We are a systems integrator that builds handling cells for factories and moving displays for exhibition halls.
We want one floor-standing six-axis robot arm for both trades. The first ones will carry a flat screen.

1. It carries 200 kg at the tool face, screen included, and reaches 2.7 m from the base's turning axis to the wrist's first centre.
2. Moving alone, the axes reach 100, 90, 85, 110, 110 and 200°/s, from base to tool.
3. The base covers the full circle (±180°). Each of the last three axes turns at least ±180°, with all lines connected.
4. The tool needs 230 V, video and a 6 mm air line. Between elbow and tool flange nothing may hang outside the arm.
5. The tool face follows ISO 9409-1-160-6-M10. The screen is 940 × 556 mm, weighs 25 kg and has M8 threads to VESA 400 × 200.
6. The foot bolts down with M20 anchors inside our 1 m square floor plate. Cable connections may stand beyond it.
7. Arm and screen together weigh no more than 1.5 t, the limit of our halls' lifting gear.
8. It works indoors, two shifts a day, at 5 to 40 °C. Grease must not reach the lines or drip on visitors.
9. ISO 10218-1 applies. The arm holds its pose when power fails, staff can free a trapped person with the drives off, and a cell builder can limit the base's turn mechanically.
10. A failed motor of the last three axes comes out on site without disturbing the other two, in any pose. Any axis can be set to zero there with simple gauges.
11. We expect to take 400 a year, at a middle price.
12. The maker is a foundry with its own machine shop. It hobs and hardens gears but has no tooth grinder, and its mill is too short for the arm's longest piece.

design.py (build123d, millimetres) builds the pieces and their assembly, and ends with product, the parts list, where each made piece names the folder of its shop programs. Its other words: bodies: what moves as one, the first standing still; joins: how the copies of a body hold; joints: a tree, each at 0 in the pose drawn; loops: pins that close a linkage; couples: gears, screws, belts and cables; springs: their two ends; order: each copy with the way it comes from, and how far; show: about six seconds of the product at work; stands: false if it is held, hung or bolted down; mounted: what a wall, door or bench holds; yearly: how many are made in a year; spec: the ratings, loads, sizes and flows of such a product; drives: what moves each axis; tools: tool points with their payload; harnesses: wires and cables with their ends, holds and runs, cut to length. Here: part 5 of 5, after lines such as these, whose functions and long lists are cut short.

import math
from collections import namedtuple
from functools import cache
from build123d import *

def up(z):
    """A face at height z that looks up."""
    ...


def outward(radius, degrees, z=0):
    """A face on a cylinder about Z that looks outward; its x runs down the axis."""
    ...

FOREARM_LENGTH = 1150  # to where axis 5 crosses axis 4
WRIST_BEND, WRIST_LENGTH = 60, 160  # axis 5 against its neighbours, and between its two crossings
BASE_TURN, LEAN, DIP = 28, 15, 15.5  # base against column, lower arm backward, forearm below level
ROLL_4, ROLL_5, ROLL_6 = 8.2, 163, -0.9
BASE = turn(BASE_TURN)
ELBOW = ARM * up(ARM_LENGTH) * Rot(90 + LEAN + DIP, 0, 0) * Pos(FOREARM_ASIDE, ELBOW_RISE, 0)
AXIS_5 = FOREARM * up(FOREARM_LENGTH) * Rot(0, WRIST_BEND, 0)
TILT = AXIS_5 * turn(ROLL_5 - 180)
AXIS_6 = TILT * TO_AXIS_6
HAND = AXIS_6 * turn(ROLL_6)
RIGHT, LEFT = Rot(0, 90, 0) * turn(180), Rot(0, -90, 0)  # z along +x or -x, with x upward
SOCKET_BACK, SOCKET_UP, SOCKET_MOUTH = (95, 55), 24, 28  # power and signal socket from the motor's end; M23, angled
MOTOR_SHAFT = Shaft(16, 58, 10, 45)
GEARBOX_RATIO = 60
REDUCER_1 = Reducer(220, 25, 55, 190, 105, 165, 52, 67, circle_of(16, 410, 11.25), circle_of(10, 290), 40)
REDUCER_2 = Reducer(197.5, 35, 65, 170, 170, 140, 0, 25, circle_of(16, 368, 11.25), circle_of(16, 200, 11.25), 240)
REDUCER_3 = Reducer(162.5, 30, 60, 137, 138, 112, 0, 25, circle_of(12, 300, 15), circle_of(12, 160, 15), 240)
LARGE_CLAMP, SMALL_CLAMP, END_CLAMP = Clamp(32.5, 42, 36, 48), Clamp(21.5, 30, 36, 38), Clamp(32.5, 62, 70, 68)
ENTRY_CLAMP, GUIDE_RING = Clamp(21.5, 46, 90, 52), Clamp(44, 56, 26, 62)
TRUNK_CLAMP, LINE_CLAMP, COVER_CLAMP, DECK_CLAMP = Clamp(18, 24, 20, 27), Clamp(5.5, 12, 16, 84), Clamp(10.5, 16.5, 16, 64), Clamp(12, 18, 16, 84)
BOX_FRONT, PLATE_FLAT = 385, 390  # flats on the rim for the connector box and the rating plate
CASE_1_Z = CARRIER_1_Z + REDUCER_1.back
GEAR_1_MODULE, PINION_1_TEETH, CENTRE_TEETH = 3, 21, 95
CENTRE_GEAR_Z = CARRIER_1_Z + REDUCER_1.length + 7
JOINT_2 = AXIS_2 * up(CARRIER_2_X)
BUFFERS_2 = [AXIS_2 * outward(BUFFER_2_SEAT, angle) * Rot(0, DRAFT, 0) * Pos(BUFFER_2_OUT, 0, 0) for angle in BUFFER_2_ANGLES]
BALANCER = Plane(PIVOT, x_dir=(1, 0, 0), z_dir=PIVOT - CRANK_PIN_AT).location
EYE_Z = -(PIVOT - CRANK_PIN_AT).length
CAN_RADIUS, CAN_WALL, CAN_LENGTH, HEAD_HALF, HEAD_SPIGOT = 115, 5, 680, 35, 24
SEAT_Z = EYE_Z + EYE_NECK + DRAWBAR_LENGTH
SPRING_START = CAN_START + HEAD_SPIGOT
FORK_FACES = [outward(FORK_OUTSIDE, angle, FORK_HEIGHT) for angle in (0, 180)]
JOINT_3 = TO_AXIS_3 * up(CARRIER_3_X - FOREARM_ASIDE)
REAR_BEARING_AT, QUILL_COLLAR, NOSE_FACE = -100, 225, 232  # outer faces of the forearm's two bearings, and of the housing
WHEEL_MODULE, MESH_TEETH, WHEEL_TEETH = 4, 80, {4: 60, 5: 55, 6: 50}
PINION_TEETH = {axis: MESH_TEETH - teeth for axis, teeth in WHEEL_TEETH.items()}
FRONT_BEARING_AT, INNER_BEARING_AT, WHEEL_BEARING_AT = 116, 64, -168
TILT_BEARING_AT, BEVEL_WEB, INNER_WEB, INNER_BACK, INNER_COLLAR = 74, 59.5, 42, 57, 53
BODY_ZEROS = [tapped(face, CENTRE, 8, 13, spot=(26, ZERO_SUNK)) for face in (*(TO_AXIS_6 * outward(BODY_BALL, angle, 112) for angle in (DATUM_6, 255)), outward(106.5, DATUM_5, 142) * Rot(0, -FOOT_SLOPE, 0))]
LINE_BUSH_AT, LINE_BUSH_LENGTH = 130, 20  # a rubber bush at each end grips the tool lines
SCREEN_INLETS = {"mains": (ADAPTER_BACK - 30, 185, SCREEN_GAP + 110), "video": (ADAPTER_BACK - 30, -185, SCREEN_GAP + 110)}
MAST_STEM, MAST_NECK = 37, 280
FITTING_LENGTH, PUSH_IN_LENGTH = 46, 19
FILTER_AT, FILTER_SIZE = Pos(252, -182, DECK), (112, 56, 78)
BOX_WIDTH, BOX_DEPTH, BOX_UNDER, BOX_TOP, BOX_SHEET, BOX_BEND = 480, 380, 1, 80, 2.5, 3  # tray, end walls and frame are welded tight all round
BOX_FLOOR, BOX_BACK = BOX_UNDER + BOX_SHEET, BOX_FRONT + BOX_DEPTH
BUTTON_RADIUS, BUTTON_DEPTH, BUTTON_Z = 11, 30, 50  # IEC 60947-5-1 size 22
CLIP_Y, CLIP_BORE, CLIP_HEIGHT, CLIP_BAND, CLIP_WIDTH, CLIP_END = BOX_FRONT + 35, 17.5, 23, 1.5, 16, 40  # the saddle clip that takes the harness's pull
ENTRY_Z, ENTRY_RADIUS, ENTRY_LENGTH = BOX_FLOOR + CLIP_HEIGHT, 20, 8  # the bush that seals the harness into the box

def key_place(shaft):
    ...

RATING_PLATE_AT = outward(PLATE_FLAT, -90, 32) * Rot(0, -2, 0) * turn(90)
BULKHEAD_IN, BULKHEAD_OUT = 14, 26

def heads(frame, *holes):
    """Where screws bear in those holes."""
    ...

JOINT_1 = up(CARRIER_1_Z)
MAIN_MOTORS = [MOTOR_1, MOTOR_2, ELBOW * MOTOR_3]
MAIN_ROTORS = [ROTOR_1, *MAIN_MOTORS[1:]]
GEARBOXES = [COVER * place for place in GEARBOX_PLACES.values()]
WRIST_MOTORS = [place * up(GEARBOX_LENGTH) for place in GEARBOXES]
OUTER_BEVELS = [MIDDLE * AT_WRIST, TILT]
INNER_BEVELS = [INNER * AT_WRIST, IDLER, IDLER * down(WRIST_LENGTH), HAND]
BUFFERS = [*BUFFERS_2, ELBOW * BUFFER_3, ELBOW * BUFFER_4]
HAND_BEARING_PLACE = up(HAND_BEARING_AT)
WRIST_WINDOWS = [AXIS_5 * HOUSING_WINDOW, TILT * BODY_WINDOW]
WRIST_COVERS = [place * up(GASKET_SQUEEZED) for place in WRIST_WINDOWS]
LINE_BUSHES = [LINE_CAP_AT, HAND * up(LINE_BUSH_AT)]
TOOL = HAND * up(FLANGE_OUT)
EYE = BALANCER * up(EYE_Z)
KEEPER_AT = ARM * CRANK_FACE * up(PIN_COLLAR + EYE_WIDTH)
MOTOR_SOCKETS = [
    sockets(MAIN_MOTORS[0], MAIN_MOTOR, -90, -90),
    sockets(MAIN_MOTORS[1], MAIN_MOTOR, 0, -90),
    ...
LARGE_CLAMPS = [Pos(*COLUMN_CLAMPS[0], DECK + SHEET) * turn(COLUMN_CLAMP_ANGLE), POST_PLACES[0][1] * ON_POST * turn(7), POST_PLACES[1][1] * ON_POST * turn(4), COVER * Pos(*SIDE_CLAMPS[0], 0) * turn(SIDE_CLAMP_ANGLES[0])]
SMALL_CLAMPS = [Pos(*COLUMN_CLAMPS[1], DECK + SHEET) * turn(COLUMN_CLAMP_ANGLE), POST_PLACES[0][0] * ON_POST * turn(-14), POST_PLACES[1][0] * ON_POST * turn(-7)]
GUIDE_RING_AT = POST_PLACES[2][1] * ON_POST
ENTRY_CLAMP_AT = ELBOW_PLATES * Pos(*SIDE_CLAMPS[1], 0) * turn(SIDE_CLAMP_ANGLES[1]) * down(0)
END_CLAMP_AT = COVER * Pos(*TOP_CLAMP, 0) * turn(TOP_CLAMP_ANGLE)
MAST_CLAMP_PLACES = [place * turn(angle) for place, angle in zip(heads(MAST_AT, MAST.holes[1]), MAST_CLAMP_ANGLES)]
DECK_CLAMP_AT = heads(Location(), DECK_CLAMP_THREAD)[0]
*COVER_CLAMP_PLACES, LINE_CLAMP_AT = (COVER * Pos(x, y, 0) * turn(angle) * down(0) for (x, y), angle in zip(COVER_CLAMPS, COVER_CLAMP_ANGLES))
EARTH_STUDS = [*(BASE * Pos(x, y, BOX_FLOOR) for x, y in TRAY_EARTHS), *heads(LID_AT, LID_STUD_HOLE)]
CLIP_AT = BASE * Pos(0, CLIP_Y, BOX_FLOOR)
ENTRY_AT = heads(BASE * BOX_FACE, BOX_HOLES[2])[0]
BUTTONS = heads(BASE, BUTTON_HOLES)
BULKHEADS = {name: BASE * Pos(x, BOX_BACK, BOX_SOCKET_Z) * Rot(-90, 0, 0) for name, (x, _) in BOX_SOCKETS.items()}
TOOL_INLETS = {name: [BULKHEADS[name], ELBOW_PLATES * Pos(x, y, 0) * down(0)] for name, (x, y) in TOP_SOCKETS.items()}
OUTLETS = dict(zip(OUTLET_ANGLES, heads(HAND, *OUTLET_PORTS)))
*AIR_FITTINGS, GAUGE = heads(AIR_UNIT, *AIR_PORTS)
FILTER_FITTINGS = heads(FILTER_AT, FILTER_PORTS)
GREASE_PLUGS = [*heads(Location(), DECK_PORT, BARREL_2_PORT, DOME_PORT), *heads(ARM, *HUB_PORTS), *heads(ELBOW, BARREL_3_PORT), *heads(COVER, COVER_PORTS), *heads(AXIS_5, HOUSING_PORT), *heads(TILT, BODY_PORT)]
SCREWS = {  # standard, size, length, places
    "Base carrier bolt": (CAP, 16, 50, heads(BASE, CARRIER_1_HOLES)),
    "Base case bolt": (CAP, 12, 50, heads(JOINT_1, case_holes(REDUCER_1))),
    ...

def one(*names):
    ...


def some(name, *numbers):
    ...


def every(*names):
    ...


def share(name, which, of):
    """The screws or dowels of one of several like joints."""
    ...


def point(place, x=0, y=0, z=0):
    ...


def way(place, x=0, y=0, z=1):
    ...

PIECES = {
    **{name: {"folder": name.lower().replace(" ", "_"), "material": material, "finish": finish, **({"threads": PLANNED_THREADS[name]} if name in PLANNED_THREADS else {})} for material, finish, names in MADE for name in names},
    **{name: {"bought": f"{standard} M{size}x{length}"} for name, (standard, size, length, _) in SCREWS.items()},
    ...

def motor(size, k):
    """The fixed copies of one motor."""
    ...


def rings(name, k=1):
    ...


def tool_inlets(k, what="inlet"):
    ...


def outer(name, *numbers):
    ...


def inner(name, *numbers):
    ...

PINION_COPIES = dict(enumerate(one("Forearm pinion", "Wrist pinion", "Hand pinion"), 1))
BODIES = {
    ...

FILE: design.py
    "forearm": one("Forearm quill", "Quill spacer", "Forearm tube", "Forearm flange", "Middle seal", "Forearm wheel", "Forearm shim", "Wrist housing", "Ring nut", "Tilt seal", "Wrist gasket", "Wrist cover", "Line guide") + ["Grease plug-9"]
    + inner("Nose", 1) + inner("Forearm", 1) + outer("Head", 1) + outer("Middle", 1) + outer("Tilt", 1) + inner("Guide", 1, 2)
    + every("Wrist O-ring", "Forearm wheel screw", "Wrist screw", "Ring lock screw") + share("Wheel dowel", 1, 2) + share("Wrist cover screw", 1, 2),
    "middle shaft": one("Middle shaft tail", "Middle shaft tube", "Middle shaft head", "Middle wheel", "Outer bevel gear", "Race shim", "Inner seal") + some("Shaft shim", 1, 2) + inner("Head", 1) + inner("Middle", 1) + outer("Middle", 2) + outer("Bevel", 1, 2)
    + every("Middle wheel screw") + share("Wheel dowel", 2, 2) + share("Outer bevel screw", 1, 2) + share("Outer dowel", 1, 2),
    "inner shaft": one("Inner shaft tube", "Inner wheel", "Inner bevel gear", "Mesh shim", "Guide seal") + some("Inner shaft end", 1, 2) + ["Shaft shim-3"] + inner("Middle", 2) + inner("Bevel", 1, 2) + outer("Guide", 1)
    + every("Inner wheel screw") + share("Inner bevel screw", 1, 4) + share("Inner dowel", 1, 5) + share("Inner dowel", 5, 5),
    "wrist": ["Wrist body-1", "Outer bevel gear-2", "Wrist gasket-2", "Wrist cover-2", "Line guide-2", "Forearm shim-2", "Race shim-2", "Grease plug-10"] + some("Zero pin", 1, 2, 3) + inner("Tilt", 1) + outer("Bevel", 3, 4) + outer("Hand", 1) + outer("Hub", 1) + inner("Guide", 3, 4)
    + every("Hand O-ring", "Hand bearing screw", "Vent screw") + share("Outer bevel screw", 2, 2) + share("Outer dowel", 2, 2) + share("Wrist cover screw", 2, 2),
    "idler": ["Idler hub-1"] + some("Inner bevel gear", 2, 3) + some("Mesh shim", 2, 3) + some("Guide seal", 2, 3) + inner("Bevel", 3, 4) + outer("Guide", 2, 3) + [copy for k in (2, 3) for copy in share("Inner bevel screw", k, 4) + share("Inner dowel", k, 5)],
    "hand": one("Output hub", "Outlet drum", "Drum skirt", "Mains socket", "Video socket", "Air coupling", "Tool flange", "Tool dowel", "Screen adapter", "Screen", "Screen glass") + ["Inner bevel gear-4", "Mesh shim-4", "Guide seal-4", "Line bush-2"] + some("Blanked gland", 1, 2) + inner("Hand", 1) + inner("Hub", 1) + outer("Guide", 4)
    + every("Output hub screw", "Drum screw", "Skirt screw", "Tool flange screw", "Adapter screw", "Screen screw") + share("Inner bevel screw", 4, 4) + share("Inner dowel", 4, 5),
}

JOINS = [
    # MAG butt welds, all round, on the end pieces' spigots
    *([tube, end, "weld"] for tube, ends in (("Forearm tube-1", one("Forearm quill", "Forearm flange")), ("Middle shaft tube-1", one("Middle shaft tail", "Middle shaft head")), ("Inner shaft tube-1", some("Inner shaft end", 1, 2))) for end in ends),
    # TIG seams, watertight
    *(["Box tray-1", piece, "weld"] for piece in one("Box front", "Box panel", "Box frame")),
    *(["Box frame-1", piece, "weld"] for piece in one("Box front", "Box panel")),
    *([copy, f"Wrist gearbox output-{k}", "press"] for k, copy in PINION_COPIES.items()),  # lightly, and cold
    *([copy, seat, "press"] for seat, pressed in {
        "Box tray-1": some("Earth stud", 1, 2) + some("Clip stud", 1, 2) + some("Board spacer", *range(1, 7)),  # self-clinching
        "Box lid-1": ["Earth stud-3"],
        "Box front-1": one("Entry bush"),
        "Column-1": one("Sleeve seal", "Input seal") + every("Cradle dowel"),
        "Cradle-1": some("Trunnion bush", 1, 2),
        "Balancer head-1": one("Drawbar bush") + some("Trunnion", 1, 2),
        "Lower arm-1": one("Crank pin"),
        "Elbow housing-1": ["Input seal-2"] + some("Cover dowel", 1, 2) + some("Pinion bearing", 1, 2, 3) + one("Nose liner", "Rear liner") + ["Forearm seal-2"],
        "Rear liner-1": outer("Forearm", 1),
        "Gear cover-1": ["Sleeve seal-2"],
        "Line cap-1": one("Line bush"),
        "Seal cap-1": one("Forearm seal"),
        "Forearm quill-1": inner("Nose", 1) + inner("Forearm", 1) + outer("Middle", 1) + share("Wheel dowel", 1, 2),
        "Forearm flange-1": outer("Head", 1) + one("Middle seal"),
        "Middle shaft head-1": inner("Head", 1) + one("Inner seal") + share("Outer dowel", 1, 2),
        "Middle shaft tail-1": inner("Middle", 1) + share("Wheel dowel", 2, 2),
        "Middle wheel-1": outer("Middle", 2),
        "Inner wheel-1": inner("Middle", 2),
        "Inner shaft end-1": share("Inner dowel", 5, 5),
        "Inner shaft end-2": inner("Bevel", 1, 2) + share("Inner dowel", 1, 5),
        "Ring nut-1": one("Tilt seal"),
        "Wrist body-1": inner("Tilt", 1) + share("Outer dowel", 2, 2),
        "Idler hub-1": inner("Bevel", 3, 4) + share("Inner dowel", 2, 5) + share("Inner dowel", 3, 5),
        "Output hub-1": ["Line bush-2"] + inner("Hub", 1) + share("Inner dowel", 4, 5),
        **{f"Inner bevel gear-{k}": outer("Guide", k) + [f"Guide seal-{k}"] for k in (1, 2, 3, 4)},
        "Tool flange-1": one("Tool dowel"),
    }.items() for copy in pressed),
    ["Rating plate-1", "Base-1", "glue"],
]


def hinge(name, on, moves, place, limits=None, posed=0):
    return {"name": name, "type": "hinge", "on": on, "moves": moves, "at": point(place), "axis": way(place), **({"range": [limit - posed for limit in limits]} if limits else {})}


STROKE = [round(length + EYE_Z, 1) for length in (304, 488)]
JOINTS = [
    hinge("axis 1", "base", "column", up(CASE_1_Z), (-180, 180), -BASE_TURN),
    hinge("axis 2", "column", "lower arm", JOINT_2, (-60, 80), -LEAN),
    hinge("axis 3", "lower arm", "elbow", ELBOW * JOINT_3, (-90, 83), LEAN + DIP),
    hinge("axis 4", "elbow", "forearm", ELBOW * up(QUILL_COLLAR), (-200, 200), ROLL_4),
    hinge("axis 5", "forearm", "wrist", AXIS_5 * up(TILT_BEARING_AT), (-200, 200), ROLL_5),
    hinge("axis 6", "wrist", "hand", AXIS_6 * HAND_BEARING_PLACE, (-200, 200), ROLL_6),
    hinge("centre gear", "column", "centre gear", up(CENTRE_GEAR_Z)),
    *(hinge(f"rotor {k}", on, f"rotor {k}", place) for k, on, place in zip(range(1, 7), ["column"] * 2 + ["elbow"] * 4, MAIN_MOTORS + WRIST_MOTORS)),
    *(hinge(f"pinion {k}", "elbow", f"pinion {k}", place) for k, place in zip((4, 5, 6), GEARBOXES)),
    hinge("middle shaft", "forearm", "middle shaft", ELBOW, (-200, 200), ROLL_5),
    hinge("inner shaft", "middle shaft", "inner shaft", ELBOW, (-200, 200), ROLL_6),
    hinge("idler", "wrist", "idler", AXIS_5 * up(INNER_BEARING_AT), (-200, 200), ROLL_6),
    hinge("balancer", "column", "balancer", BALANCER * RIGHT, (-29, 14)),
    {"name": "drawbar", "type": "slide", "on": "balancer", "moves": "drawbar", "at": point(BALANCER), "axis": way(BALANCER, z=-1), "range": STROKE},
]
WHEEL_RATIOS = {axis: teeth / PINION_TEETH[axis] for axis, teeth in WHEEL_TEETH.items()}
COUPLES = [
    {"follows": "centre gear", "drive": "axis 1", "ratio": REDUCER_1.ratio, "between": one("Base reducer sun", "Base reducer carrier"), "unit": True},
    {"follows": "rotor 1", "drive": "centre gear", "ratio": -CENTRE_TEETH / PINION_1_TEETH, "between": one("Column pinion", "Centre gear")},
    {"follows": "rotor 2", "drive": "axis 2", "ratio": REDUCER_2.ratio, "between": one("Shoulder reducer sun", "Shoulder reducer carrier"), "unit": True},
    {"follows": "rotor 3", "drive": "axis 3", "ratio": -REDUCER_3.ratio, "between": one("Elbow reducer sun", "Elbow reducer carrier"), "unit": True},
    {"follows": "pinion 4", "drive": "axis 4", "ratio": WHEEL_RATIOS[4], "between": one("Forearm pinion", "Forearm wheel")},
    {"follows": "middle shaft", "drive": "axis 5", "ratio": 1, "between": some("Outer bevel gear", 1, 2)},
    {"follows": "idler", "drive": "axis 6", "ratio": 1, "between": some("Inner bevel gear", 3, 4)},
    {"follows": "inner shaft", "drive": "idler", "ratio": 1, "between": some("Inner bevel gear", 1, 2)},
    # Pinion 5 truly follows the sum of axes 4 and 5, pinion 6 the sum of axes 4, 5 and 6; each couple names the last of these
    {"follows": "pinion 5", "drive": "middle shaft", "ratio": WHEEL_RATIOS[5], "between": one("Wrist pinion", "Middle wheel")},
    {"follows": "pinion 6", "drive": "inner shaft", "ratio": WHEEL_RATIOS[6], "between": one("Hand pinion", "Inner wheel")},
    *({"follows": f"rotor {k + 3}", "drive": f"pinion {k + 3}", "ratio": GEARBOX_RATIO, "between": [f"Wrist motor rotor-{k}", f"Wrist gearbox output-{k}"], "unit": True} for k in (1, 2, 3)),
]


def put(names, place=Location(), travel=120, side=1):
    """A step that comes along the z axis of a place."""
    return {"put": [names] if isinstance(names, str) else names, "from": way(place, z=side), "travel": travel}


def drive(names, singly=False):
    """Steps that put screws in, each along its own axis."""
    steps = {}
    for copy in names:
        name, _, number = copy.rpartition("-")
        place = SCREWS[name][3][int(number) - 1]
        steps.setdefault(copy if singly else tuple(round(c, 3) for c in way(place)), put([], place, SCREWS[name][2] + 10))["put"].append(copy)
    return list(steps.values())


def group(name, first, steps, place, travel, side=1):
    return [{"group": name, "steps": [{"put": first}, *steps]}, put(f"@{name}", place, travel, side)]


def reducer_parts(name):
    return one(*(f"{name} reducer {part}" for part in ("case", "carrier", "sun")))


def fit_main_motor(k, *more):
    key = put(f"Motor key-{k}", MAIN_ROTORS[k - 1] * key_place(MOTOR_SHAFT), 20)
    return [*group(f"motor {k}", motor("Main", k) + [f"Main motor rotor-{k}"], [key, *more], MAIN_MOTORS[k - 1], 420), *drive(share("Motor bolt", k, 3))]


def fit_reducer(name, place, *more):
    return [*group(f"{name} reducer", reducer_parts(name), [put(f"{name} O-ring-1", place), *more], place, 220, -1), *drive(every(f"{name} case bolt"))]


def fit_wrist_motor(k):
    steps = [put(f"Gearbox O-ring-{k}", ELBOW, 160), put(PINION_COPIES[k], ELBOW, 140), put(f"Pinion circlip-{k}", ELBOW, 30)]
    return [*group(f"motor {k + 3}", [f"Wrist gearbox case-{k}", f"Wrist gearbox output-{k}", f"Wrist motor rotor-{k}"] + motor("Wrist", k), steps, ELBOW, 160, -1), put(share("Gearbox screw", k, 3), ELBOW, 420, -1)]


def fit_bevel(size, k):
    places, pinned, shim = {"Outer": (OUTER_BEVELS, 2, "Race"), "Inner": (INNER_BEVELS, 5, "Mesh")}[size]
    place, gear = places[k - 1], f"{size} bevel gear-{k}"
    fitted = group(f"bevel {k}", [gear], [put(rings("Guide", k), place, 30, -1), put(f"Guide seal-{k}", place, 30)], place, 80, -1) if size == "Inner" else [put(gear, place, 80, -1)]
    return [put(f"{shim} shim-{k}", place, 80, -1), *fitted, put(share(f"{size} dowel", k, pinned), place, 60, -1), *drive(share(f"{size} bevel screw", k, len(places)))]


def lowered(name, lift):
    """A step that comes in along axis 6, and is then let down along axis 5."""
    return {"put": [name], "path": [[c * lift for c in way(TILT)], [c * 300 for c in way(AXIS_6)]]}


def fit_each(name, places, first=1, travel=40):
    return [put(f"{name}-{k}", place, travel) for k, place in enumerate(places, first)]


ORDER = [
    {"put": ["Base-1"]},
    put("Rating plate-1", BASE * RATING_PLATE_AT, 20),
    put("Cable sleeve-1"),
    put("Sleeve O-ring-1", travel=200),

    *group("turntable", ["Column-1"], fit_reducer("Base", JOINT_1, put("Centre gear-1"), *drive(every("Centre gear screw"))), JOINT_1, 260),
    *drive(every("Base carrier bolt")),
    put("Channel cover-1", travel=20, side=-1),  # it stays on: the harness is drawn through the channel
    *drive(every("Channel screw")),
    put("Sleeve seal-1", travel=40),
    put("Motor O-ring-1", travel=20),
    *fit_main_motor(1, put("Column pinion-1", side=-1), *drive(["Pinion set screw-1"])),
    *fit_reducer("Shoulder", JOINT_2),
    put("Input seal-1", JOINT_2, 160),
    *fit_main_motor(2),
    *fit_each("Buffer", BUFFERS_2),
    *drive(every("Buffer screw")[:4]),
    *fit_each("Grease plug", GREASE_PLUGS[:3]),
    *group("lower arm", ["Lower arm-1"], [put(every("Hub O-ring"), JOINT_2, 20)], JOINT_2, 200, -1),
    *drive(every("Shoulder carrier bolt")),
    put("Crank pin-1", JOINT_2, 100, -1),
    *group("balancer", ["Cradle-1"], [
        *fit_each("Trunnion bush", FORK_FACES, travel=50),
        *group("spring can", ["Balancer head-1"], [
            put("Drawbar bush-1", BALANCER, 80, -1),
            *group("drawbar", ["Drawbar-1"], [put("Drawbar stud-1", BALANCER, 60, -1), put(one("Rod end", "Rod end ball"), BALANCER, 60, -1)], BALANCER, 650, -1),
            put("Inner spring-1", BALANCER, 600),
            put("Outer spring-1", BALANCER, 600),
            put("Spring seat-1", BALANCER),  # under a press, which pulls on the drawbar until the lid's jacking screw takes the springs' 21 kN
            *drive(every("Seat bolt")),
            put("Balancer can-1", BALANCER, CAN_LENGTH),
            put("Balancer lid-1", BALANCER),
            *drive(every("Can screw")),
        ], Location(), 260),
        *fit_each("Trunnion", FORK_FACES, travel=130),
        *drive(every("Trunnion set screw")),
    ], JOINT_2, 300, -1),
    put(every("Cradle dowel"), travel=80),
    *drive(every("Cradle bolt")),
    put("Keeper-1", KEEPER_AT, 30),
    *drive(every("Keeper screw")),
    *group("mast", ["Cable mast-1"], fit_each("Mast clamp", MAST_CLAMP_PLACES), Location(), 320),
    put("Deck clamp-1", travel=20),
    *group("air unit", ["Shelf-1"], [*group("filter", ["Air filter-1"], fit_each("Filter fitting", FILTER_FITTINGS), FILTER_AT, 60, -1), *drive(share("Air unit screw", 1, 2)), put("Air regulator-1"), *drive(share("Air unit screw", 2, 2)), *fit_each("Air fitting", AIR_FITTINGS, travel=20), put("Air gauge-1", GAUGE, 20)], Rot(0, 90, 0), 300),
    *drive(every("Column bracket screw")[2:]),
    *group("column plate", ["Column plate-1"], [put(one("Large clamp", "Small clamp")), *drive(some("Plate clamp screw", 1, 2))], Location(), 30),
    *drive(every("Column bracket screw")[:2]),
    *group("elbow", ["Elbow housing-1"], [put("Nose liner-1", ELBOW, 60), put("Rear liner-1", ELBOW, 160, -1), *fit_reducer("Elbow", ELBOW * JOINT_3), put("Input seal-2", JOINT_2, 380), *fit_main_motor(3), *fit_each("Buffer", BUFFERS[2:], 3), *(put(share("Buffer screw", k, 4), BUFFERS[k - 1], 400) for k in (3, 4))], JOINT_2, 200),
    *drive(every("Elbow carrier bolt")),
    *group("forearm", ["Forearm tube-1"], [
        put("Forearm quill-1", ELBOW, 40, -1),
        put("Forearm flange-1", ELBOW, 40),
        *group("seal cap", ["Seal cap-1"], [put(one("Forearm seal", "Cap O-ring"), ELBOW, 40, -1)], ELBOW, 380, -1),
        put(rings("Nose"), ELBOW, 360, -1),
        put("Quill spacer-1", ELBOW, 320, -1),
    ], ELBOW, 380),
    *drive(every("Seal cap screw")),
    put("Forearm seal-2", ELBOW, 160, -1),
    put(rings("Forearm"), ELBOW, 160, -1),
    put(some("Pinion bearing", 1, 2, 3), ELBOW, 160, -1),
    put("Wrist O-ring-1", ELBOW, 20),
    put("Middle seal-1", ELBOW, 60),
    *group("middle shaft", ["Middle shaft tube-1"], [put("Middle shaft tail-1", ELBOW, 40, -1), put("Middle shaft head-1", ELBOW, 40), put("Shaft shim-1", ELBOW, 1200, -1), put(rings("Head"), ELBOW, 1200, -1)], ELBOW, 1200),
    put(rings("Middle"), ELBOW, 160, -1),
    put(["Forearm shim-1", "Shaft shim-2"], ELBOW, 160, -1),
    put("Forearm wheel-1", ELBOW, 160, -1),
    put(share("Wheel dowel", 1, 2), ELBOW, 60, -1),
    *drive(every("Forearm wheel screw")),
    put("Middle wheel-1", ELBOW, 160, -1),
    put(share("Wheel dowel", 2, 2), ELBOW, 80, -1),
    *drive(every("Middle wheel screw")),
    *group("inner shaft", ["Inner shaft tube-1"], [put("Inner shaft end-1", ELBOW, 40, -1), put("Inner shaft end-2", ELBOW, 40)], ELBOW, 1300),
    put("Inner seal-1", ELBOW, 70),
    put(rings("Bevel", 2), ELBOW, 60),  # drawn on by the threads in the shaft's end
    put(rings("Bevel"), ELBOW, 60),
    *fit_bevel("Outer", 1),
    *fit_bevel("Inner", 1),
    put(rings("Middle", 2), ELBOW, 100, -1),
    *group("inner wheel", ["Inner wheel-1"], [put("Shaft shim-3", ELBOW, 40)], ELBOW, 100, -1),
    put(share("Inner dowel", 5, 5), ELBOW, 80, -1),
    *drive(every("Inner wheel screw")),
    put(some("Cover dowel", 1, 2), ELBOW, 40, -1),
    put("Cover gasket-1", ELBOW, 60, -1),
    put("Gear cover-1", ELBOW, 60, -1),
    *drive(every("Gear cover screw")),
    put("Sleeve seal-2", ELBOW, 40, -1),
    *fit_each("Grease plug", GREASE_PLUGS[3:8], 4),
    *group("line cap", ["Line cap-1"], [put("Line bush-1", ELBOW, 30)], ELBOW, 40, -1),
    *drive(every("Line cap screw")),
    *group("side plate", ["Side plate-1"], [put("Large clamp-4", ELBOW), put("Entry clamp-1", ELBOW, side=-1), *drive(some("Plate clamp screw", 3, 4))], ELBOW, 100, -1),
    *group("top plate", ["Top plate-1"], [put("End clamp-1", ELBOW), *drive(["Plate clamp screw-5"]), put(tool_inlets(2), ELBOW, 40, -1), put(tool_inlets(2, "inlet nut"), ELBOW, 30)], ELBOW, 140, -1),
    *drive(every("Elbow bracket screw")),
    put("Line clamp-1", LINE_CLAMP_AT, 20),
    *fit_each("Cover clamp", COVER_CLAMP_PLACES, travel=20),
    *fit_wrist_motor(1),
    *fit_wrist_motor(2),
    *fit_wrist_motor(3),
    *group("wrist", ["Wrist body-1"], [
        {"group": "idler", "steps": [{"put": ["Idler hub-1"]}, *fit_bevel("Inner", 3)]},
        lowered("@idler", 39),
        *group("ring nut", ["Ring nut-1"], [put("Tilt seal-1", TILT, 30)], TILT, 80, -1),
        put(rings("Tilt"), TILT, 80, -1),
        put(rings("Bevel", 4), TILT, 80, -1),
        put(rings("Bevel", 3), TILT, 80, -1),
        put("Forearm shim-2", TILT, 80, -1),
        *fit_bevel("Outer", 2),
        *fit_bevel("Inner", 2),
        put("Line guide-1", TILT, 40, -1),
        put("Wrist housing-1", TILT, 200, -1),
        *drive(every("Ring lock screw")),
        lowered("Line guide-2", 24),
        put("Hand O-ring-1", HAND, 20),
        *group("output", ["Output hub-1"], [put(rings("Hand"), HAND, 60), *drive(every("Output hub screw")), put(rings("Hub"), HAND, 60, -1), *fit_bevel("Inner", 4), put("Line bush-2", HAND, 90)], HAND, 160),
        *drive(every("Hand bearing screw")),
        *fit_each("Zero pin", heads(TILT, *BODY_ZEROS)),
        *fit_each("Grease plug", GREASE_PLUGS[8:], 9),
        *drive(every("Vent screw")),
    ], ELBOW, 160),
    *drive(every("Wrist screw"), True),
    *group("drum", ["Outlet drum-1"], [put("Drum skirt-1", HAND, 60, -1), *drive(every("Skirt screw"))], HAND, 120),
    *drive(every("Drum screw")),
    *(put(copy, place, 40) for copy, place in zip(one("Mains socket", "Video socket", "Air coupling") + some("Blanked gland", 1, 2), OUTLETS.values())),
    *group("box", ["Box tray-1"], [
        put("Box front-1", BULKHEADS["power"], 20, -1),
        put("Box panel-1", BULKHEADS["power"], 20),
        put("Box frame-1", travel=20),
        put(some("Board spacer", *range(1, 7)) + some("Earth stud", 1, 2) + some("Clip stud", 1, 2), travel=30, side=-1),
        put(one("Brake board") + some("Earth lock washer", 1, 2)),
        put("Entry bush-1", ENTRY_AT, 10),
        put(one("Clip band", "Clip liner")),
        put(some("Earth nut", 1, 2) + some("Clip nut", 1, 2)),
        *drive(every("Board screw")),
        put(one("Power inlet", "Signal inlet") + tool_inlets(1), BULKHEADS["power"], 40),
        put(one("Power inlet nut", "Signal inlet nut") + tool_inlets(1, "inlet nut"), BULKHEADS["power"], 30, -1),
        put(some("Release button", *range(1, 8)), BUTTONS[0], 40),
        put(some("Release button nut", *range(1, 8)), BUTTONS[0], 35, -1),
    ], BULKHEADS["power"], 80),
    *({"put": [copy], "path": [point(BASE, y=32), [0, 0, 120]]} for copy in [*every("Box screw"), "Earth lock washer-4", "Earth screw-1"]),
    *(step for k, post in enumerate(["Long post-1", *some("Short post", 1, 2)], 1) for step in group(f"post {k}", [post], [put(f"Post nut-{k}", JOINT_2, 40)], JOINT_2, 40, -1)),
    *fit_each("Large clamp", LARGE_CLAMPS[1:3], 2, 12),
    *fit_each("Small clamp", SMALL_CLAMPS[1:], 2, 12),
    put("Guide ring-1", GUIDE_RING_AT, 12),
    *drive(every("Post clamp screw")),  # the harnesses come next; clamps, clip, split bushes and earth nuts are opened again for them
    put("Box gasket-1"),
    *group("lid", ["Box lid-1"], [put("Earth stud-3", travel=30), put("Earth lock washer-3", side=-1), put("Earth nut-3", side=-1)], Location(), 120),
    *drive(every("Lid screw")),
    *fit_each("Wrist gasket", WRIST_WINDOWS),
    *fit_each("Wrist cover", WRIST_COVERS),
    *drive(every("Wrist cover screw")),
    put("Tool flange-1", HAND),
    *drive(every("Tool flange screw")),
    put("Tool dowel-1", HAND),
    put("Screen adapter-1", HAND),
    *drive(every("Adapter screw")),
    put(one("Screen", "Screen glass"), HAND * outward(0, 180), 200),
    *drive(every("Screen screw")),
]

#
# The controller stands in its own cabinet, with the six servo drives and the stop circuit that cuts them.
#   400 V drives, which limit the current -> power inlet -> motors 1 to 3 (16 A rated, 12 A over a cycle, 4 mm2), motors 4 to 6 (8 A, 6 A, 1 mm2); at rest the brakes hold
#   each motor has one sheathed cable for its phases, earth and brake; its screens end on its plug's shell, and in the box go on as one copper braid to the inlet's shell
#   earth -> each motor, and so column and elbow; -> box, and from there to its lid and to the base; -> the drum's mains socket
#   24 V brake outputs -> signal inlet -> board: BRAKES_A (3 x 1 A) and BRAKES_B (3 x 0.5 A) -> J2 -> each motor's power plug; a 33 V suppressor lets each brake fall in fast
#   24 V -> signal inlet -> board: 6.3 A fuse -> a 5 V converter; -> J5 -> the enabling button, and behind it six buttons that lift one brake each
#   5 V (6 x 0.12 A), backup cell and RS-485 pairs -> J3, J4 -> a screened cable to each encoder, which also reads its motor's thermistor
#   the screens -> each encoder's plug, and J3, J4 -> the board's screws -> the earthed box
#   230 V 1.3 A from the cabinet's 6 A residual-current breaker, and video -> an inlet each -> thick conduit -> plugs on the elbow -> forearm, wrist -> outlet drum -> screen
#   air -> air inlet -> filter -> regulator -> the same way to the drum's self-sealing coupling
# Cables and hose are torsion types for 360 degrees a metre each way. They lie loose where they twist, and are clamped with every axis at the middle of its range:
# 600 degrees over the wrist's 1.73 m, and 180 degrees over the 0.95 m of hose from the box to the mast, 0.51 m of which stands on axis 1

AXES = range(1, 7)
BRAKE_AMPS = {k: 1 if k < 4 else 0.5 for k in AXES}
LINK_PINS = {**{row + k: f"ENC{k}_{side}" for k in AXES for row, side in ((0, "A"), (9, "B"))}, 7: "GND", 8: "GND", 16: "+24V", 17: "BRAKES_B", 18: "BRAKES_A"}
BRAKE_PINS = {**{k: "GND" for k in AXES}, **{6 + k: f"BRAKE{k}" for k in AXES}}
BUTTON_PINS = {**{k: f"BRAKE{k}" for k in AXES}, 7: "FUSED_24V", **{7 + k: "RELEASE" for k in range(1, 8)}}


def encoder_pins(k):
    """Three encoders share a plug of two rows of twelve."""
    first = 4 * ((k - 1) % 3) + 1
    return {first: "+5V", first + 12: "GND", first + 1: "VBAT", first + 13: "GND", first + 2: f"ENC{k}_A", first + 14: f"ENC{k}_B", first + 3: "SCREEN"}


def inlet(name, copy, by, **more):
    return {"on": copy, "by": by, "at": point(BULKHEADS[name], z=-BULKHEAD_IN), "out": way(BULKHEADS[name], z=-1), **more}


TOOL_PLUGS = {"mains": "M12 power", "video": "BNC", "air": "fitting"}


def tool_plug(name, k, z):
    place = TOOL_INLETS[name][k - 1]
    return {"on": f"{name.title()} inlet-{k}", "by": TOOL_PLUGS[name], "at": point(place, z=z), "out": way(place, z=z)}


def motor_plug(k, signal):
    place, copy = MOTOR_SOCKETS[k - 1][signal], f"{'Main' if k < 4 else 'Wrist'} motor socket-{2 * ((k - 1) % 3) + 1 + signal}"
    return {"on": copy, "by": "M23 12" if signal else "M23 6", "at": point(place, SOCKET_MOUTH, 0, SOCKET_UP), "out": way(place, 1, 0, 0), "keyed": f"insert turned to position {k}"}


def outlet(name, by, z, **more):
    return {"on": "Air coupling-1" if name == "air" else f"{name.title()} socket-1", "by": by, "at": point(OUTLETS[name], z=z), "out": way(OUTLETS[name], z=z), "row": way(OUTLETS[name], 0, 1, 0), **more}


def hose_end(copy, place, length):
    return {"on": copy, "by": "fitting", "at": point(place, z=length), "out": way(place)}


def lug(k, x, y):
    return {"on": f"Earth stud-{k}", "by": "ring M5", "at": point(EARTH_STUDS[k - 1]), "out": way(BASE, x, y, 0), "row": way(EARTH_STUDS[k - 1])}


def held(copy, place, clamp, stem=0):
    return {"by": copy, "at": point(place, z=clamp.height + stem), "along": way(place, 1, 0, 0)}


def led(place, *spots):
    return [point(place, *spot) for spot in spots]


def sleeved(*via):
    return {"via": list(via), "cover": "braid"}


def motor_cores(k):
    """Net, its pin in the box and at the motor, size, colour, amps. The M23 power insert has U, V and W on 1, 2 and 6, its leading earth contact at 3, and the brake on 4 and 5."""
    size, amps = (4, 12) if k < 4 else (1, 6)
    power = [(f"{phase}{k}", f"power.{4 * k - 3 + n}", pin, size, colour, amps) for n, (phase, pin, colour) in enumerate(zip("UVW", (1, 2, 6), ("brown", "black", "grey")))]
    brake = [(BRAKE_PINS[pin], f"brakes.{pin}", to, 0.5, colour, BRAKE_AMPS[k]) for pin, to, colour in ((6 + k, 4, "red"), (k, 5, "blue"))]
    return [*power, ("PE", f"power.{4 * k}", 3, size, "green-yellow", 0), *brake]


def motor_cable(k):
    """Its brake pair has a screen of its own inside the common one."""
    cores = [[net, str(6 * (k - 1) + pin), str(pin), f"{colour} {size} mm2", amps] for net, _, pin, size, colour, amps in motor_cores(k)]
    return {"kind": f"4x{motor_cores(k)[0][3]}+2x0.5 screened torsion servo cable, 1000 V, PUR sheath", "d": 12 if k < 4 else 8.5, "from": "sheaths", "to": f"power {k}", "cores": cores}


def motor_tails(k):
    """The same cores in the box, beyond the end of their sheath."""
    return [[net, start, f"sheaths.{6 * (k - 1) + pin}", f"{size} mm2 flex 600 V {colour}", amps] for net, start, pin, size, colour, amps in motor_cores(k)]


def encoder_cable(k):
    cores = [[net, str(pin), str(n + 1), colour, 0.12 if n < 2 else 0.01] for n, ((pin, net), colour) in enumerate(zip(encoder_pins(k).items(), ("red", "black", "orange", "grey", "blue", "white", "green")))]
    return {"kind": "3x2x0.14 screened twisted-pair robot cable", "d": 4.6, "from": "main encoders" if k < 4 else "wrist encoders", "to": f"encoder {k}", "cores": cores}


MAINS = [("L", "1", "brown", 1.3), ("N", "3", "blue", 1.3), ("PE", "PE", "green-yellow", 0)]  # IEC 61076-2-111, S-coded, 2 + PE
THIN_CONDUIT, THICK_CONDUIT, HOSE = "conduit 32", "conduit 49", {"kind": "PU hose 6x4", "d": 6}
LAST_CLAMP_SCREW = "Post clamp screw-4"


def tool_cables(start, end):
    return [
        {"kind": "3x0.75 robot cable", "d": 5.7, "from": f"mains {start}", "to": f"mains {end}", "cores": [[net, pin, pin, colour, amps] for net, pin, colour, amps in MAINS]},
        {"kind": "75 ohm robot coax", "d": 2.8, "from": f"video {start}", "to": f"video {end}", "amps": 0.02},
    ]


HARNESSES = [
    {
        "name": "Arm",
        "after": LAST_CLAMP_SCREW,
        "ends": {
            "power": inlet("power", "Power inlet-1", "M40 25", amps=23, fitted_in_place=True),
            **{f"{name} inlet": tool_plug(name, 1, -BULKHEAD_IN) for name in TOOL_PLUGS},
            "earth": lug(1, 1, 0),
            "sheaths": {"by": "strip", "at": point(BASE, -8, BOX_FRONT + 160, 32), "along": way(BASE, 0, -1, 0)},
            "brakes": {"board": "Brake board-1", "ref": "J2", "fitted_in_place": True},
            "main encoders": {"board": "Brake board-1", "ref": "J3", "keyed": "black housing", "fitted_in_place": True},
            "wrist encoders": {"board": "Brake board-1", "ref": "J4", "keyed": "white housing", "fitted_in_place": True},
            **{f"{name} {k}": motor_plug(k, signal) for k in AXES for signal, name in enumerate(("power", "encoder"))},
            "filter in": hose_end("Filter fitting-1", FILTER_FITTINGS[0], PUSH_IN_LENGTH),
            "regulator out": hose_end("Air fitting-2", AIR_FITTINGS[1], FITTING_LENGTH),
            **{f"{name} elbow": tool_plug(name, 2, -BULKHEAD_IN) for name in TOOL_PLUGS},
        },
        "holds": {
            "box fork": {"at": point(BASE, 0, BOX_FRONT + 80, BOX_FLOOR + CLIP_HEIGHT), "along": way(BASE, 0, 1, 0)},
            "box": {"by": "Clip liner-1", "at": point(CLIP_AT, z=CLIP_HEIGHT), "along": way(BASE, 0, 1, 0)},
            "wall": {"by": "Entry bush-1", "at": point(ENTRY_AT, z=ENTRY_LENGTH / 2 - BOX_SHEET), "along": way(ENTRY_AT)},
            **{f"mast {k}": held(f"Mast clamp-{k}", place, TRUNK_CLAMP, MAST_STEM) for k, place in enumerate(MAST_CLAMP_PLACES, 1)},
            "deck": held("Deck clamp-1", DECK_CLAMP_AT, DECK_CLAMP),
            "column fork": {"at": point(MAST_CLAMP_PLACES[1], 50, 0, TRUNK_CLAMP.height + MAST_STEM), "along": [0, 0, 1]},
            **{f"thin {k}": held(f"Small clamp-{k}", place, SMALL_CLAMP) for k, place in enumerate(SMALL_CLAMPS, 1)},
            **{f"thick {k}": held(f"Large clamp-{k}", place, LARGE_CLAMP) for k, place in enumerate(LARGE_CLAMPS, 1)},
            **{f"cover {k}": held(f"Cover clamp-{k}", place, COVER_CLAMP) for k, place in enumerate(COVER_CLAMP_PLACES, 1)},
            "entry": held("Entry clamp-1", ENTRY_CLAMP_AT, ENTRY_CLAMP),
            "top": held("End clamp-1", END_CLAMP_AT, END_CLAMP),
            "elbow fork": {"at": point(ELBOW, -325, 50, -290), "along": way(ELBOW, 1, 0, 0)},
        },
        "runs": [
            # In the connector box
            sleeved("power", 125, "sheaths"),
            ["sheaths", 81, "box fork"],
            ["mains inlet", 270, "box fork"],
            ["video inlet", 305, "box fork"],
            ["air inlet", 350, "box fork"],
            ["earth", 110, "box fork"],
            sleeved("brakes", 315, *led(BASE, (125, BOX_FRONT + 35, 22), (70, BOX_FRONT + 70, 45), (50, BOX_FRONT + 170, 55)), "sheaths"),
            ["main encoders", 145, "box fork"],
            ["wrist encoders", 85, "box fork"],
            ["box fork", 45, "box"],
            # Under the base and up the hollow of axis 1, where the cables twist loosely in their hose, and over the mast
            ["box", 31, "wall"],
            {"via": ["wall", 950, *led(BASE, *((0, y, 25) for y in (350, 290, 220, 150, 85)), (0, 22, 48), (0, -2, 105)), [0, 0, 200], [5, 0, 500], "mast 1", 220, [-78, 0, 632], "mast 2"], "cover": "sleeve"},
            ["mast 2", 50, "column fork"],
            sleeved("column fork", 270, [-135, -35, 370], "deck"),
            ["deck", 225, [50, -70, 340], [60, -70, 460], "power 1"],
            ["deck", 330, [50, -70, 340], [60, -70, 460], "encoder 1"],
            ["deck", 460, [100, -80, 340], [210, -180, 490], "power 2"],
            ["deck", 530, [100, -70, 335], [240, -170, 490], "encoder 2"],
            ["deck", 430, [190, -110, 345], [280, -165, 320], "filter in"],
            ["deck", 370, [160, -60, 305], [245, -90, 292], "regulator out"],
            sleeved("column fork", 345, [-160, -35, 380], [-200, -75, 292], "thin 1"),
            sleeved("column fork", 305, [-165, 5, 390], [-210, 0, 305], "thick 1"),
            # Both conduits loop round axis 2, climb the arm and arch over axis 3
            {"via": ["thin 1", 790, [-395, -185, 280], [-430, -310, 410], [-455, -340, 570], "thin 2", 496, "thin 3", 875, [-610, -70, 1450], [-625, -10, 1700], [-590, 60, 1830], "entry"], "cover": THIN_CONDUIT},
            {"via": ["thick 1", 820, [-460, -120, 265], [-520, -240, 350], [-560, -270, 520], "thick 2", 485, "thick 3", 940, point(GUIDE_RING_AT, z=GUIDE_RING.height), [-675, -90, 1620], [-670, -30, 1840], "thick 4", 523, "top"], "cover": THICK_CONDUIT},
            # Behind the elbow
            sleeved("entry", 84, "elbow fork"),
            ["elbow fork", 250, "power 6"],
            ["elbow fork", 245, "encoder 6"],
            ["elbow fork", 370, *led(ELBOW, (-230, 140, -300), (-120, 165, -330)), "power 5"],
            ["elbow fork", 395, *led(ELBOW, (-230, 150, -310), (-120, 175, -360)), "encoder 5"],
            sleeved("elbow fork", 320, *led(ELBOW, (-250, -20, -289)), "cover 1", 190, "cover 2"),
            ["cover 2", 195, "power 4"],
            ["cover 2", 215, "encoder 4"],
            ["cover 2", 435, *led(ELBOW, (220, -100, -260), (255, -220, -150)), "power 3"],
            ["cover 2", 440, *led(ELBOW, (235, -100, -265), (285, -220, -160)), "encoder 3"],
            *(["top", length, f"{name} elbow"] for name, length in zip(TOOL_PLUGS, (125, 145, 130))),
        ],
        "wires": [
            *(wire for k in AXES for wire in motor_tails(k)),
            ["PE", "power.25", "earth.1", "AWG12 flex 600 V green-yellow"],
        ],
        "cables": [
            *(motor_cable(k) for k in AXES),
            *(encoder_cable(k) for k in AXES),
            *tool_cables("inlet", "elbow"),
            HOSE | {"from": "air inlet", "to": "filter in"},
            HOSE | {"from": "regulator out", "to": "air elbow"},
        ],
    },
    {
        "name": "Tool lines",
        "after": LAST_CLAMP_SCREW,
        "ends": {**{f"{name} elbow": tool_plug(name, 2, BULKHEAD_OUT) for name in TOOL_PLUGS}, **{f"{name} outlet": outlet(name, by, -BULKHEAD_IN) for name, by in TOOL_PLUGS.items()}},
        "holds": {
            "line": held("Line clamp-1", LINE_CLAMP_AT, LINE_CLAMP),
            **{f"bush {k}": {"by": f"Line bush-{k}", "at": point(place, z=LINE_BUSH_LENGTH / 2), "along": way(place)} for k, place in enumerate(LINE_BUSHES, 1)},
        },
        "runs": [
            # They pass between two motors, and lie loose through forearm and wrist
            *([f"{name} elbow", length, "line"] for name, length in zip(TOOL_PLUGS, (170, 135, 130))),
            sleeved("line", 285, *led(ELBOW, (75, 107, -310), (45, 62, -312), (10, 14, -305)), "bush 1"),
            ["bush 1", 1730, *led(ELBOW, (0, 0, -100), (0, 0, 500), (0, 0, FOREARM_LENGTH - 70)), point(AXIS_5, z=WRIST_LENGTH / 2), point(AXIS_6, z=70), "bush 2"],
            *(["bush 2", length, f"{name} outlet"] for name, length in zip(TOOL_PLUGS, (105, 120, 145))),
        ],
        "cables": [*tool_cables("elbow", "outlet"), HOSE | {"from": "air elbow", "to": "air outlet"}],
    },
    {
        "name": "Release buttons",
        "after": LAST_CLAMP_SCREW,
        "ends": {"board": {"board": "Brake board-1", "ref": "J5"}, **{f"button {k}": {"on": f"Release button-{k}", "by": "screw", "at": point(place, z=-BUTTON_DEPTH), "out": way(place, z=-1), "row": [0, 0, 1], "pitch": 8} for k, place in enumerate(BUTTONS, 1)}},
        "runs": [["board", length, f"button {k}"] for k, length in enumerate((95, 65, 55, 80, 115, 150, 170), 1)],
        "wires": [[net, f"board.{pin}", f"button {(pin - 1) % 7 + 1}.{1 + (pin > 7)}", "AWG18 orange" if pin > 7 else "AWG18 red", 1] for pin, net in BUTTON_PINS.items()],
    },
    {
        "name": "Filter hose",
        "after": LAST_CLAMP_SCREW,
        "ends": {"filter": hose_end("Filter fitting-2", FILTER_FITTINGS[1], PUSH_IN_LENGTH), "regulator": hose_end("Air fitting-1", AIR_FITTINGS[0], FITTING_LENGTH)},
        "runs": [["filter", 180, [195, -170, 305], [150, -195, 298], "regulator"]],
        "cables": [HOSE | {"from": "filter", "to": "regulator"}],
    },
    {
        "name": "Lid earth",
        "after": LAST_CLAMP_SCREW,
        "ends": {"tray": lug(2, 0, 1), "lid": lug(3, 0, 1)},
        "runs": [["tray", 260, "lid"]],
        "wires": [["PE", "tray.1", "lid.1", "AWG12 flex 600 V green-yellow"]],
    },
    {
        "name": "Signal link",
        "after": LAST_CLAMP_SCREW,
        "ends": {"board": {"board": "Brake board-1", "ref": "J1", "keyed": "grey housing"}, "inlet": inlet("signal", "Signal inlet-1", "M23 17", amps=9)},
        "runs": [{"via": ["board", 90, "inlet"], "cover": "twisted"}],
        "wires": [[net, f"board.{pin}", f"inlet.{n}", *{"+": ("AWG18 red", 4.7), "B": ("AWG18 orange", 3), "G": ("AWG18 blue", 2.4), "E": ("AWG24 white", 0.01)}[net[0]]] for n, (pin, net) in enumerate(LINK_PINS.items(), 1)],
    },
    *(
        {
            "name": f"Screen {name} lead",
            "ends": {"drum": outlet(name, drum, 24), "screen": {"on": "Screen-1", "by": screen, "at": point(TOOL, *SCREEN_INLETS[name]), "out": way(TOOL, z=-1), "row": way(TOOL, 0, 1, 0)}},
            "runs": [["drum", length, "screen"]],
            "cables": [{"kind": kind, "d": d, "from": "drum", "to": "screen", "amps": amps}],
        }
        for name, drum, screen, kind, d, amps, length in (("mains", "M12 power", "C13", "mains cord 3x0.75", 6.2, 1.3, 235), ("video", "BNC", "BNC", "coax", 3.7, 0.02, 235))
    ),
]

product = {
    "name": "Six-axis industrial robot arm with hollow wrist",
    "yearly": 400,
    "pieces": PIECES,
    "bodies": BODIES,
    "joins": JOINS,
    "joints": JOINTS,
    "couples": COUPLES,
    "loops": [{"between": ["drawbar", "lower arm"], "at": point(EYE), "axis": [1, 0, 0]}],
    "springs": [{"copy": copy, "from": ["balancer", point(BALANCER, z=SPRING_START)], "to": ["drawbar", point(BALANCER, z=SEAT_Z)]} for copy in one("Outer spring", "Inner spring")],
    "drives": [
        # Rated torques hold without end at low speed; the top speeds are reached for seconds, on the motors' peak current
        # 26 N m x 181, bounded by the reducer. The controller lowers the acceleration with the arm stretched out
        {"joint": "axis 1", "by": ["Main motor stator-1", "Main motor rotor-1"], "rated": 3100, "peak": 7800, "speed": 100, "brake": True},
        # 26 N m x 240 x 0.85. Stretched out with 200 kg the arm asks 12500 N m and the balancer gives 7700; at most 5250 are left anywhere in the range
        {"joint": "axis 2", "by": ["Main motor stator-2", "Main motor rotor-2"], "rated": 5300, "peak": 15000, "speed": 90, "brake": True},
        # The same, bounded by the reducer. The forearm with 200 kg asks 4290 N m
        {"joint": "axis 3", "by": ["Main motor stator-3", "Main motor rotor-3"], "rated": 4900, "peak": 12200, "speed": 85, "brake": True},
        # 11 N m x 180, 132 and 100, less the gears' losses; axis 4 is bounded by its wheel's screws and dowels, axis 6 by its bevel gears, and its motor turns with axis 4 as well
        {"joint": "axis 4", "by": ["Wrist motor stator-1", "Wrist motor rotor-1"], "rated": 1340, "peak": 2600, "speed": 110, "brake": True},
        {"joint": "axis 5", "by": ["Wrist motor stator-2", "Wrist motor rotor-2"], "rated": 1300, "peak": 2600, "speed": 110, "brake": True, "with": "axis 4"},
        {"joint": "axis 6", "by": ["Wrist motor stator-3", "Wrist motor rotor-3"], "rated": 720, "peak": 1500, "speed": 200, "brake": True, "with": "axis 5"},
    ],
    # The screen and its adapter are part of the 200 kg
    "tools": [{"on": "Tool flange-1", "at": point(TOOL), "payload_kg": 200}],
    "harnesses": HARNESSES,
    "order": ORDER,
    "show": [
        {"move": {"axis 1": -45, "axis 2": 35, "axis 3": -50, "axis 5": -100}, "seconds": 1.5},
        {"move": {"axis 1": 40, "axis 2": 50, "axis 3": -75, "axis 4": 90, "axis 5": -200, "axis 6": 90}, "seconds": 2},
        {"move": {"axis 1": 15, "axis 2": -10, "axis 3": -25, "axis 4": 30, "axis 5": -70, "axis 6": -120}, "seconds": 1.5},
        {"move": {f"axis {k}": 0 for k in range(1, 7)}, "seconds": 1.5},
    ],
    "stands": False,
    "mounted": ["Base-1"],
    "spec": {"grams": 1314000, "volts": 400, "mates": [["Tool flange-1", "PCD 160"]]},
}
